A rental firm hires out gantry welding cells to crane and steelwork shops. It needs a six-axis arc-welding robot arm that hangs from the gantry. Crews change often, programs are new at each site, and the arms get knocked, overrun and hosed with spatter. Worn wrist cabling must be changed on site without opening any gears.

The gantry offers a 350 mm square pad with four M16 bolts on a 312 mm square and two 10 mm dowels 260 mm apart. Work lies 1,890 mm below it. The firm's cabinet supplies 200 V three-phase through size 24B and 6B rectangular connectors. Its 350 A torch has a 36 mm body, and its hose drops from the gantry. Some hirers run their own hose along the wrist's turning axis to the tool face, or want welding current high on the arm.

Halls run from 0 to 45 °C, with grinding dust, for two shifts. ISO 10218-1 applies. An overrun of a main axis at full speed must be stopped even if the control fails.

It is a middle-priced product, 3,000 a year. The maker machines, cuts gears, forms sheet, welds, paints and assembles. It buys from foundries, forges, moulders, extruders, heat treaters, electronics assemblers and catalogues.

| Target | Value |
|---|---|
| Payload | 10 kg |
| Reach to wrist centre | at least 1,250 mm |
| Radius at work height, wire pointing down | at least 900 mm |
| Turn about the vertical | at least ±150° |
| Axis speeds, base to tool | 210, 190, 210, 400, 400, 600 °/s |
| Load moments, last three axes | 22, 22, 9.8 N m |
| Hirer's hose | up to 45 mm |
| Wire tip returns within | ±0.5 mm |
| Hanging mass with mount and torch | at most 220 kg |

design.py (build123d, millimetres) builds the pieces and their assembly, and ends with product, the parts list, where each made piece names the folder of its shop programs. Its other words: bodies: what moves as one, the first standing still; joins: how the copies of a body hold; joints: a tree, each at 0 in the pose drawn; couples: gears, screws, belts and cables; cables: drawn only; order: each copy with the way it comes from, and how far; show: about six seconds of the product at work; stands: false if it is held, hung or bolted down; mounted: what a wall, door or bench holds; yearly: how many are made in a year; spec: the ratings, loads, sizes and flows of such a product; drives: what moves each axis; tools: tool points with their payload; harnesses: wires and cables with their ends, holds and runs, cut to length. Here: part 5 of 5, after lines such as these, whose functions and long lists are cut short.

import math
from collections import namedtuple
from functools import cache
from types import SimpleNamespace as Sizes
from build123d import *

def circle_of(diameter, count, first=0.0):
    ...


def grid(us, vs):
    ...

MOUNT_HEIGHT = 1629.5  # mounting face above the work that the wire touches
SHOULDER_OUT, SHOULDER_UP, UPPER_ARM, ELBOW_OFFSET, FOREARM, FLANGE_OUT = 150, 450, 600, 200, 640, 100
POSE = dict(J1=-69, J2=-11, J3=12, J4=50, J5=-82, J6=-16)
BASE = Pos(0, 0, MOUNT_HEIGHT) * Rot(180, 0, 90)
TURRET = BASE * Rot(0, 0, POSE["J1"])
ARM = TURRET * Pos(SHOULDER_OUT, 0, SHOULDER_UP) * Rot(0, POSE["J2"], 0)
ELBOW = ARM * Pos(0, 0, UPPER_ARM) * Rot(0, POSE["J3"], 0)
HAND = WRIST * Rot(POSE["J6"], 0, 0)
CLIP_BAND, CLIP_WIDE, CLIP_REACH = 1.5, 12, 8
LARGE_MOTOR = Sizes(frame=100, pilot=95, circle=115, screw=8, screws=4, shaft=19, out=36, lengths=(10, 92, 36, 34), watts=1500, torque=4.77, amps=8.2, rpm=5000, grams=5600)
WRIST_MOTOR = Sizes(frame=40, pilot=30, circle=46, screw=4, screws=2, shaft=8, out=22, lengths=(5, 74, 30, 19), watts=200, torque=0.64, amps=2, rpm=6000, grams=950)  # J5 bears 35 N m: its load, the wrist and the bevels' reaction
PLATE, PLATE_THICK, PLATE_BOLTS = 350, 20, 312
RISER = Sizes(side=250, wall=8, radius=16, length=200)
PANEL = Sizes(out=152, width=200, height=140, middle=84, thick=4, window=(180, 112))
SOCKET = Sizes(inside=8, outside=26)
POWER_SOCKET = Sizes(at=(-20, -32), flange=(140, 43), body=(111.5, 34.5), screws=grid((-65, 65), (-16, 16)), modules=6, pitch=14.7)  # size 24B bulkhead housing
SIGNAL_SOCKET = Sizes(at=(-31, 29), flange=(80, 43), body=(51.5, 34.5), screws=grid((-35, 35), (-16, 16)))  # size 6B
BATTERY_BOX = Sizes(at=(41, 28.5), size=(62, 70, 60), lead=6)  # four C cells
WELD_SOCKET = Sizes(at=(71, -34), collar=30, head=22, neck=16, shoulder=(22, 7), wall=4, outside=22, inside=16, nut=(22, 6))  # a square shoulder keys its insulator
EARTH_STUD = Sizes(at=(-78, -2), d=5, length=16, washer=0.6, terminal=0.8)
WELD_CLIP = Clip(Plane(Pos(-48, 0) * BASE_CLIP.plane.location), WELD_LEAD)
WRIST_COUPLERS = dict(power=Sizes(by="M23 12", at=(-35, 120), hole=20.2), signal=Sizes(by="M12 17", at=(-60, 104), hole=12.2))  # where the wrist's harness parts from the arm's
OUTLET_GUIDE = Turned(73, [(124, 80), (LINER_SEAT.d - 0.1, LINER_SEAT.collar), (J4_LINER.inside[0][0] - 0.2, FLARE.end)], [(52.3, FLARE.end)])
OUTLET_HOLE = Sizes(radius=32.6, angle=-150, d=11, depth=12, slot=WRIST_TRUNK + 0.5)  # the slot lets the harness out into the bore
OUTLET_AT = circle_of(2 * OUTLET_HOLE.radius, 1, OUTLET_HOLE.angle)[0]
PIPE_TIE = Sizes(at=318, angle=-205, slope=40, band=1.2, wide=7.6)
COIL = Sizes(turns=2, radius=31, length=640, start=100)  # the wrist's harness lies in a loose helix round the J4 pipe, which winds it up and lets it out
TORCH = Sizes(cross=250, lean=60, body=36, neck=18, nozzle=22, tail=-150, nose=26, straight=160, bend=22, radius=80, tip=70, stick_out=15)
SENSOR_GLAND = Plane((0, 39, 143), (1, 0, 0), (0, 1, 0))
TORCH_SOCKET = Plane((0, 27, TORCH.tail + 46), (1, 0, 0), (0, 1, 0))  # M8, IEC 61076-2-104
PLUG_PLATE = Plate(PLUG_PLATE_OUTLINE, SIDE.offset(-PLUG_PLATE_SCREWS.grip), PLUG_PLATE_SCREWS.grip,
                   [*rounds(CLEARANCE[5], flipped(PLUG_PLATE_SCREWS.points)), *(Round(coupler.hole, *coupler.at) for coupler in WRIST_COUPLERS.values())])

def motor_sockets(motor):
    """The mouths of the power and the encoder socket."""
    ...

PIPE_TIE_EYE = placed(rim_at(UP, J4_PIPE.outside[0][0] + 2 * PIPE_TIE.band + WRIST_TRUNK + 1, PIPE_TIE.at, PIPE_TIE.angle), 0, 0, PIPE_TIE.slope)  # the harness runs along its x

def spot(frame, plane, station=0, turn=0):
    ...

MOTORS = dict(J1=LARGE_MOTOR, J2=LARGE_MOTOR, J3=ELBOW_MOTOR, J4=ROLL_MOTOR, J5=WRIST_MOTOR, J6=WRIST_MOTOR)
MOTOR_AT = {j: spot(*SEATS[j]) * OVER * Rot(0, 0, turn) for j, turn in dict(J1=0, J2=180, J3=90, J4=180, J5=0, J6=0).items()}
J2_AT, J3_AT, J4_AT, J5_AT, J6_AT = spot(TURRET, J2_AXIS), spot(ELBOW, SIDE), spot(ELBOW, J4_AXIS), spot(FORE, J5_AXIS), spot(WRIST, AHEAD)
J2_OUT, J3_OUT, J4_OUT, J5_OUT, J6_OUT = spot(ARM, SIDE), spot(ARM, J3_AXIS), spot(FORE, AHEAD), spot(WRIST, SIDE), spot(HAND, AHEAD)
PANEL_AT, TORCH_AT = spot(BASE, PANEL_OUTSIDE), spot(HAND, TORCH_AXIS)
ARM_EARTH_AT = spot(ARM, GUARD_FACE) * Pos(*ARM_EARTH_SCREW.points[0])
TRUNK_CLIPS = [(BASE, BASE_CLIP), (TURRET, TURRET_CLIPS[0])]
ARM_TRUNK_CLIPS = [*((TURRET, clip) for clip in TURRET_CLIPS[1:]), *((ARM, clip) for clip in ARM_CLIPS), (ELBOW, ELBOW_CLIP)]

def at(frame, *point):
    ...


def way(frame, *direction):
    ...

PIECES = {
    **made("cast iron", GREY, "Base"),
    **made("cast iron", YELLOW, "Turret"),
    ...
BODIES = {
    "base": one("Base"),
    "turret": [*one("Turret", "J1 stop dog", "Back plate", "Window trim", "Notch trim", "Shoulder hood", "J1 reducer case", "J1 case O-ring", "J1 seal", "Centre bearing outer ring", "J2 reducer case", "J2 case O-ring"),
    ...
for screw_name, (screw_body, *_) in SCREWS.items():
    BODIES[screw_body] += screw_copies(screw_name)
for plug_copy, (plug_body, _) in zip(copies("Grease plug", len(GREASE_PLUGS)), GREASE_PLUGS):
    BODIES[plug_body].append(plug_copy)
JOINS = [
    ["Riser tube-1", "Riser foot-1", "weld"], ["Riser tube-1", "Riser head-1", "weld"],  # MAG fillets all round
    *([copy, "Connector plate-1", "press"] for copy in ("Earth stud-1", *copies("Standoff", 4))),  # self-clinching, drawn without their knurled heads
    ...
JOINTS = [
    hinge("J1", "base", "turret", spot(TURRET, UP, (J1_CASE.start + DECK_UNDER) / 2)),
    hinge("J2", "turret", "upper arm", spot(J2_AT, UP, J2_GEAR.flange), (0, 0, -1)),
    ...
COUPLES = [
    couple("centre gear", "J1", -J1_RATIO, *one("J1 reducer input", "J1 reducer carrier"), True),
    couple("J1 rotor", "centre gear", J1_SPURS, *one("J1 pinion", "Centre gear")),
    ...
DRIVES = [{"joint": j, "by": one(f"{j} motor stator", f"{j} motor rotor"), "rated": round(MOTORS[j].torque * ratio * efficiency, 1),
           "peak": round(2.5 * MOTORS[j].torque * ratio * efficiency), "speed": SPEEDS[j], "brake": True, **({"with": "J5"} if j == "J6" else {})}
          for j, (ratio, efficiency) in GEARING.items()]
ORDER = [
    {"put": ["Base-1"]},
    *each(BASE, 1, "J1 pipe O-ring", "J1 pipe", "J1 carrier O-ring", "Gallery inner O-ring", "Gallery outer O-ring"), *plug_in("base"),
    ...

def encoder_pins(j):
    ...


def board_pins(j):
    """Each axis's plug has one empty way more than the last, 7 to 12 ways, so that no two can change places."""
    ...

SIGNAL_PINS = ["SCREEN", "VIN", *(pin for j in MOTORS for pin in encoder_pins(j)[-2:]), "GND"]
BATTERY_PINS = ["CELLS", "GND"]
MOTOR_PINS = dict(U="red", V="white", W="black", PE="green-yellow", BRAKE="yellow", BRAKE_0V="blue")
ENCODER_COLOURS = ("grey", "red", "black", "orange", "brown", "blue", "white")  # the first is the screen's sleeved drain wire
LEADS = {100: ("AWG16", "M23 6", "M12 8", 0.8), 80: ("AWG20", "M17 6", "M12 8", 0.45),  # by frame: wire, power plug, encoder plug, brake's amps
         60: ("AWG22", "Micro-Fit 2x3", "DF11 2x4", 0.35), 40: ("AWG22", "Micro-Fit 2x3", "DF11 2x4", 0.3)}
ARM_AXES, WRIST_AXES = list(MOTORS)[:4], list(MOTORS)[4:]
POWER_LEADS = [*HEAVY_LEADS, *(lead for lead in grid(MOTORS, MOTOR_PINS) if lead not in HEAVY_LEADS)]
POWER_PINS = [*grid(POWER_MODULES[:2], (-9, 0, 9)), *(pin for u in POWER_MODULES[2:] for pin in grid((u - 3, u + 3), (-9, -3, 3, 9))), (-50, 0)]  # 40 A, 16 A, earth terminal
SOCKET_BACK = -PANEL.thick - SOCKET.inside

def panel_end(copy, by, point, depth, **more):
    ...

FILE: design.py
def motor_end(j, which):
    mouth = spot(MOTOR_AT[j], motor_sockets(MOTORS[j])[which])
    part = "encoder" if which or MOTORS[j] is WRIST_MOTOR else "brake"
    return {"on": f"{j} motor {part}-1", "by": LEADS[MOTORS[j].frame][1 + which], "at": at(mouth, 0, 0, 0), "out": way(mouth, 0, 0, 1), "row": way(mouth, 1, 0, 0),
            "keyed": f"marked {j}", **({"exit": way(ELBOW, 0, 0, 1)} if j == "J4" else {})}


def clip_hold(copy, frame, clip):
    place = spot(frame, clip.plane)
    return {"by": copy, "at": at(place, 0, 0, clip.d / 2 + CLIP_BAND), "along": way(place, 0, 1, 0), "after": copy}


def breakout(frame, point, along):
    return {"at": at(frame, *point), "along": way(frame, *along)}


def led(frame, *points):
    return [at(frame, *p) for p in points]


def coil(points=18):
    """From the bush round the J4 pipe to its tie."""
    turn, rise = 360 * COIL.turns + PIPE_TIE.angle + POSE["J4"] - OUTLET_HOLE.angle, PIPE_TIE.at - COIL.start
    return led(J4_AT, *((*circle_of(2 * COIL.radius, 1, OUTLET_HOLE.angle + turn * k / points)[0], COIL.start + rise * k / points) for k in range(1, points)))


def sleeved(*via):
    """In a closed polyurethane sleeve, the second insulation of the motor wires."""
    return {"via": list(via), "cover": "sleeve"}


def coupler_ends(side, mates):
    """One half of each sealed plug pair in the plug plate. The nuts that hold them there aren't drawn"""
    return {f"{name} coupler": {"on": "Plug plate-1", "by": coupler.by, "at": at(ELBOW, coupler.at[0], PLUG_PLATE.thick * (side > 0), coupler.at[1]), "out": way(ELBOW, 0, side, 0),
                                "mates": f"{mates}.{name} coupler"} for name, coupler in WRIST_COUPLERS.items()}


def motor_wire(j, pin, start, end):
    """From the power socket or the coupler, to the coupler or the motor."""
    gauge, *_, brake_amps = LEADS[MOTORS[j].frame]
    leads = {"power": POWER_LEADS, "power coupler": grid(WRIST_AXES, MOTOR_PINS), f"{j} motor": grid([j], MOTOR_PINS)}
    size, amps = ("AWG24", brake_amps) if "BRAKE" in pin else (gauge, MOTORS[j].amps * (pin != "PE"))
    return ["PE" if pin == "PE" else f"{j}_{pin}", *(f"{plug}.{leads[plug].index((j, pin)) + 1}" for plug in (start, end)), f"{size} {MOTOR_PINS[pin]} PTFE torsion flex 600 V", amps]


def encoder_cable(j, start, end):
    ways = {f"{j} board": board_pins(j), "signal coupler": [net if axis == j else None for axis in WRIST_AXES for net in encoder_pins(axis)], f"{j} encoder": encoder_pins(j)}
    numbers = [[str(k + 1) for k, net in enumerate(ways[plug]) if net] for plug in (start, end)]
    return {"kind": "3x2x0.08 screened twisted-pair torsion robot cable", "d": 3.8, "from": start, "to": end,
            "cores": [[net, *pins, colour, 0.1 if colour in ("red", "black") else 0.01] for net, *pins, colour in zip(encoder_pins(j), *numbers, ENCODER_COLOURS)]}


ARM_HARNESS = {
    "name": "Arm", "after": "@panel",
    "ends": {
        "power": panel_end("Power socket-1", "solder", POWER_SOCKET.at, SOCKET_BACK,
                           pins={str(k + 1): at(PANEL_AT * Pos(*POWER_SOCKET.at), *p, SOCKET_BACK) for k, p in enumerate(POWER_PINS)}),
        "earth": panel_end("Earth stud-1", "ring M5", EARTH_STUD.at, -PANEL.thick - EARTH_STUD.washer, out=way(PANEL_AT, 0, 1, 0), row=way(PANEL_AT, 0, 0, -1)),
        "arm earth": {"on": "Arm earth screw-1", "by": "ring M5", "at": at(ARM_EARTH_AT, 0, 0, EARTH_STUD.washer), "out": way(ARM, 0, 0, 1), "row": way(ARM_EARTH_AT, 0, 0, 1),
                      "after": "Arm earth screw-1"},
        "weld": panel_end("Welding socket-1", "screw", WELD_SOCKET.at, -PANEL.thick - WELD_SOCKET.inside),
        "spare": {"by": "open", "body": "elbow", "at": at(ELBOW, -167, -20, 246), "out": way(ELBOW, 2, 0, -1)},  # it ends in a lug under an insulating boot
        **{f"{j} board": {"board": "Backup board-1", "ref": j, "keyed": f"{len(board_pins(j))} ways, marked {j}"} for j in MOTORS},
        **{f"{j} {plug}": motor_end(j, which) for j in ARM_AXES for which, plug in enumerate(("motor", "encoder"))},
        **coupler_ends(-1, "Wrist"),
    },
    "holds": {
        **{f"trunk {k + 1}": clip_hold(f"Trunk clip-{k + 1}", *place) for k, place in enumerate(TRUNK_CLIPS)},
        **{f"arm {k + 1}": clip_hold(f"Arm clip-{k + 1}", *place) for k, place in enumerate(ARM_TRUNK_CLIPS)},
        "weld clip": clip_hold("Weld clip-1", BASE, WELD_CLIP),
        "foot": breakout(BASE, (-58, 0, 26), (1, 0, 0)),
        "board": breakout(BASE, (-72, -26, 92), (-1, 0, 1)),
        "elbow": breakout(ELBOW, (35, -60, 112), (-3, 2, 2)),
        "motors": breakout(ELBOW, (5, 15, 130), (0, 3, -1)),
        "plugs": breakout(ELBOW, (15, -84, 120), (-1, 0, 0.1)),
    },
    "runs": [
        ["power", 100, "foot"], ["earth", 150, "foot"], ["foot", 135, *led(BASE, (-88, -28, 34), (-62, -46, 62)), "board"],
        *(["board", length, f"{j} board"] for j, length in zip(MOTORS, (50, 50, 52, 55, 58, 62))),
        sleeved("foot", 90, "trunk 1"), ["trunk 1", 410, *led(BASE, (0, 0, 190), (0, 0, 320)), "trunk 2"],  # loose where they twist
        ["weld", 150, *led(BASE, (-66, -18, 42)), "weld clip", 1100, *led(BASE, (-46, 14, 125), (-8, 68, 138), (62, 45, 122), (72, -22, 108), (22, -50, 118), (-10, -14, 175)),
         *led(TURRET, (-15, -3, 320), (-19, -6, 470), (-52, -18, 500)), "arm 1"],  # passes both trunk clips by, so that J1 twists it by 180 degrees a metre at most
        ["trunk 2", 200, *led(TURRET, (20, 5, 505), (65, 18, 485), (62, 15, 440)), "J1 motor"],
        ["trunk 2", 170, *led(TURRET, (15, 0, 510), (50, 5, 495), (45, 6, 465)), "J1 encoder"],
        ["trunk 2", 180, *led(TURRET, (-5, 30, 505), (0, 80, 480)), "J2 motor"],
        ["trunk 2", 225, *led(TURRET, (-5, 35, 510), (5, 105, 475)), "J2 encoder"],
        sleeved("trunk 2", 180, *led(TURRET, (-45, -18, 508)), "arm 1", 195, *led(TURRET, (-70, -45, 350)), "arm 2",
                465, *led(TURRET, (60, -190, 350), (140, -225, 470)), "arm 3"),
        sleeved("arm 3", 206, "arm 4", 600, *led(ARM, (-20, -225, 520), (5, -245, 640), (85, -215, 720), (160, -135, 700)), "arm 5", 70, "elbow"),
        ["arm 4", 75, *led(ARM, (-13, -194, 432), (-22, -190, 446)), "arm earth"],
        {"via": ["elbow", 260, *led(ELBOW, (-57, -20, 188)), "spare"], "cover": "conduit 12"},
        sleeved("elbow", 95, "motors"),
        sleeved("motors", 110, *led(ELBOW, (6, 72, 135)), "J3 motor"), ["motors", 148, *led(ELBOW, (-6, 95, 140)), "J3 encoder"],
        sleeved("motors", 180, *led(ELBOW, (45, 45, 80), (50, 40, 30)), "J4 motor"), ["motors", 200, *led(ELBOW, (42, 36, 80), (47, 27, 20)), "J4 encoder"],
        sleeved("arm 5", 88, "plugs"), sleeved("plugs", 68, "power coupler"), sleeved("plugs", 110, *led(ELBOW, (-45, -80, 108)), "signal coupler"),
    ],
    "wires": [
        *(motor_wire(j, pin, "power", "power coupler" if j in WRIST_AXES else f"{j} motor") for j, pin in POWER_LEADS),
        ["PE", f"power.{len(POWER_PINS)}", "earth.1", "AWG16 green-yellow PTFE"],
        ["PE", f"power.{len(POWER_PINS) - 1}", "arm earth.1", "AWG20 green-yellow PTFE torsion flex"],
        ["WELD", "weld.1", "spare.1", "35 mm2 black torsion flex"],
    ],
    "cables": [encoder_cable(j, f"{j} board", "signal coupler" if j in WRIST_AXES else f"{j} encoder") for j in MOTORS],
}
WRIST_HARNESS = {  # wears first. With the J4 pipe drawn out it is changed whole, plugs and all; its sleeve is greased
    "name": "Wrist", "after": "@wrist gears",
    "ends": {**coupler_ends(1, "Arm"), **{f"{j} {plug}": motor_end(j, which) for j in WRIST_AXES for which, plug in enumerate(("motor", "encoder"))}},
    "holds": {
        "fork": breakout(ELBOW, (-22, 66, 166), (1, -3, 0.5)),
        "bush": {"by": "Outlet bush-1", **breakout(J4_AT, (*OUTLET_AT, OUTLET_GUIDE.start + 2.5), (0, 0, 1))},
        "pipe": {"by": "Pipe tie-1", "after": "Pipe tie-1", **breakout(spot(J4_OUT, PIPE_TIE_EYE), (0, 0, 0), (1, 0, 0))},
    },
    "runs": [
        sleeved("power coupler", 95, *led(ELBOW, (-33, 96, 142)), "fork"), sleeved("signal coupler", 135, *led(ELBOW, (-50, 98, 135)), "fork"),
        sleeved("fork", 150, *led(ELBOW, (15, -10, 176)), "bush", COIL.length, *coil(), "pipe"),
        *(["pipe", length, end] for end, length in (("J5 motor", 85), ("J5 encoder", 95), ("J6 motor", 95), ("J6 encoder", 95))),
    ],
    "wires": [motor_wire(j, pin, "power coupler", f"{j} motor") for j, pin in grid(WRIST_AXES, MOTOR_PINS)],
    "cables": [encoder_cable(j, "signal coupler", f"{j} encoder") for j in WRIST_AXES],
}
GANTRY, DOWN = MOUNT_HEIGHT + 3 * PLATE_THICK + RISER.length, [0, 0, -1]


def cabinet_cable(name, socket_at, contact_amps, cable, length, top, *points):
    """Comes down from the gantry in a drip loop, and plugs into the base."""
    plug = panel_end(f"{name} socket-1", "heavy-duty", socket_at, SOCKET.outside, out=way(PANEL_AT, 0, 0, 1), keyed="coding pins", amps=contact_amps)
    return {"name": f"{name} feed", "ends": {"plug": plug, "cabinet": {"by": "open", "at": [*top, GANTRY], "out": DOWN}},
            "runs": [["cabinet", length, *points, "plug"]], "cables": [{**cable, "from": "cabinet", "to": "plug"}]}


HARNESSES = [
    cabinet_cable("Power", POWER_SOCKET.at, 40, {"kind": "41x1.5 robot cable", "d": 26, "amps": LARGE_MOTOR.amps}, 1000, (300, 230), [308, 230, 1560], [205, 280, 1410], [10, 380, 1490]),
    cabinet_cable("Signal", SIGNAL_SOCKET.at, 10, {"kind": "8x2x0.14 screened twisted-pair cable", "d": 7, "amps": 0.15}, 730, (330, 200), [250, 220, 1700], [140, 270, 1470]),
    {"name": "Signal", "after": "Board screw-1",
     "ends": {"socket": panel_end("Signal socket-1", "solder", SIGNAL_SOCKET.at, SOCKET_BACK, pitch=2.5), "board": {"board": "Backup board-1", "ref": "J7"}},
     "runs": [["socket", 165, *led(BASE, (-90, 18, 120), (-82, -30, 122)), "board"]],
     "cables": [{"kind": "8x2x0.08 screened twisted-pair cable", "d": 5.5, "from": "socket", "to": "board",
                 "cores": [[net, str(k + 1), str(k + 1), dict(SCREEN="grey", VIN="red", GND="black").get(net, ("blue", "white")[k % 2]), 0.15 if net in ("VIN", "GND") else 0.01]
                           for k, net in enumerate(SIGNAL_PINS)]}]},
    {"name": "Battery", "after": "Board screw-1",
     "ends": {"box": panel_end("Battery box-1", "lead", BATTERY_BOX.at, -PANEL.thick - 1), "board": {"board": "Backup board-1", "ref": "J8"}},
     "runs": [{"via": ["box", 150, *led(BASE, (-140, -46, 80), (-130, -50, 63), (-112, -52, 66)), "board"], "cover": "twisted"}],
     "wires": [[net, f"box.{k + 1}", f"board.{k + 1}", f"AWG24 {colour}", 0.01] for k, (net, colour) in enumerate(zip(BATTERY_PINS, ("red", "black")))]},
    ARM_HARNESS,
    WRIST_HARNESS,
    {"name": "Sensor",
     "ends": {"sensor": {"on": "Collision sensor-1", "by": "lead", "at": at(J6_OUT, *SENSOR_GLAND.origin), "out": way(HAND, 0, 0, 1)},
              "torch": {"on": "Torch body-1", "by": "M8 3", "at": at(TORCH_AT, *TORCH_SOCKET.origin), "out": way(HAND, 0, 0, 1)}},
     "runs": [["sensor", 140, "torch"]],
     "cables": [{"kind": "2x0.25 cable", "d": 4, "from": "sensor", "to": "torch", "cores": [["STOP_24V", "1", "1", "brown", 0.05], ["STOP_IN", "2", "3", "blue", 0.05]]}]},
]

# The torch's hose, with wire, gas and welding current, hangs from the gantry, whose feeder is left out. It is only drawn, and a cell
# that is fed so uses a part of the axes' ranges
TORCH_HOSE = {"d": 38, "finish": "black rubber", "through": [["base", [943, 50, GANTRY], DOWN], ["base", [950, 50, 900], DOWN], ["flange", [908, 50, 595], [-3, -0.5, -5]],
                                                             ["flange", at(TORCH_AT, 0, 0, TORCH.tail), way(TORCH_AT, 0, 0, 1)]]}
SLACK_CORD = {"d": 2, "finish": "grey plastic", "through": [["turret", at(TURRET, -86, -24, 525), way(TURRET, 0, -1, 6)], ["upper arm", at(ARM, -122, -90, 285), way(ARM, 3, -3, 0)],
                                                           ["upper arm", at(ARM, -70, -165, 205), way(ARM, 1, -2, -1)], ["upper arm", at(ARM, -30, -192, 218), way(ARM, 2, 0, 1)]]}


def go(seconds, *angles, **more):
    return {"move": dict(zip(POSE, angles)), "seconds": seconds, **more}


SHOW = [
    go(0.5, -2.6, 7.9, -7.1, 0, 3.2, 2.6, steady=True),
    go(0.5, -4.8, 16.5, -16, 0, 6.4, 3.8, steady=True),
    go(0.5, -6.4, 26.5, -27.7, 0, 8.6, 3.5, steady=True),
    go(0.7, -13, 21, -7.5, -29, 29, 60),
    go(0.9, -85, -4.7, 8, -50, 83.3, 106),
    go(0.4, -85, -4.7, -5.5, -50, 83.3, 106),
    go(2, 90, -4.7, -5.5, -50, 83.3, 106, steady=True),
    go(0.4, 90, -4.7, 8, -50, 83.3, 106),
    go(0.8, 0, -2, 14, 10, 0, 10),
    go(0.3, 0, 0, 0, 0, 0, 0),
]

product = {
    "name": "Gantry-mounted six-axis arc-welding robot",
    "yearly": 3000,
    "pieces": PIECES,
    "bodies": BODIES,
    "joins": JOINS,
    "joints": JOINTS,
    "couples": COUPLES,
    "drives": DRIVES,
    "tools": [{"on": "Flange-1", "at": at(J6_OUT, 0, 0, FLANGE_OUT), "payload_kg": 10}],
    "order": ORDER,
    "harnesses": HARNESSES,
    "cables": [TORCH_HOSE, SLACK_CORD],
    "show": SHOW,
    "stands": False,
    "mounted": ["Riser head-1"],
    "spec": {"grams": 130000 + 63000 + 2300,
             "volts": 200, "loads": [{"joint": joint, "newton_metres": moment} for joint, moment in dict(J4=22, J5=22, J6=9.8).items()]},
}
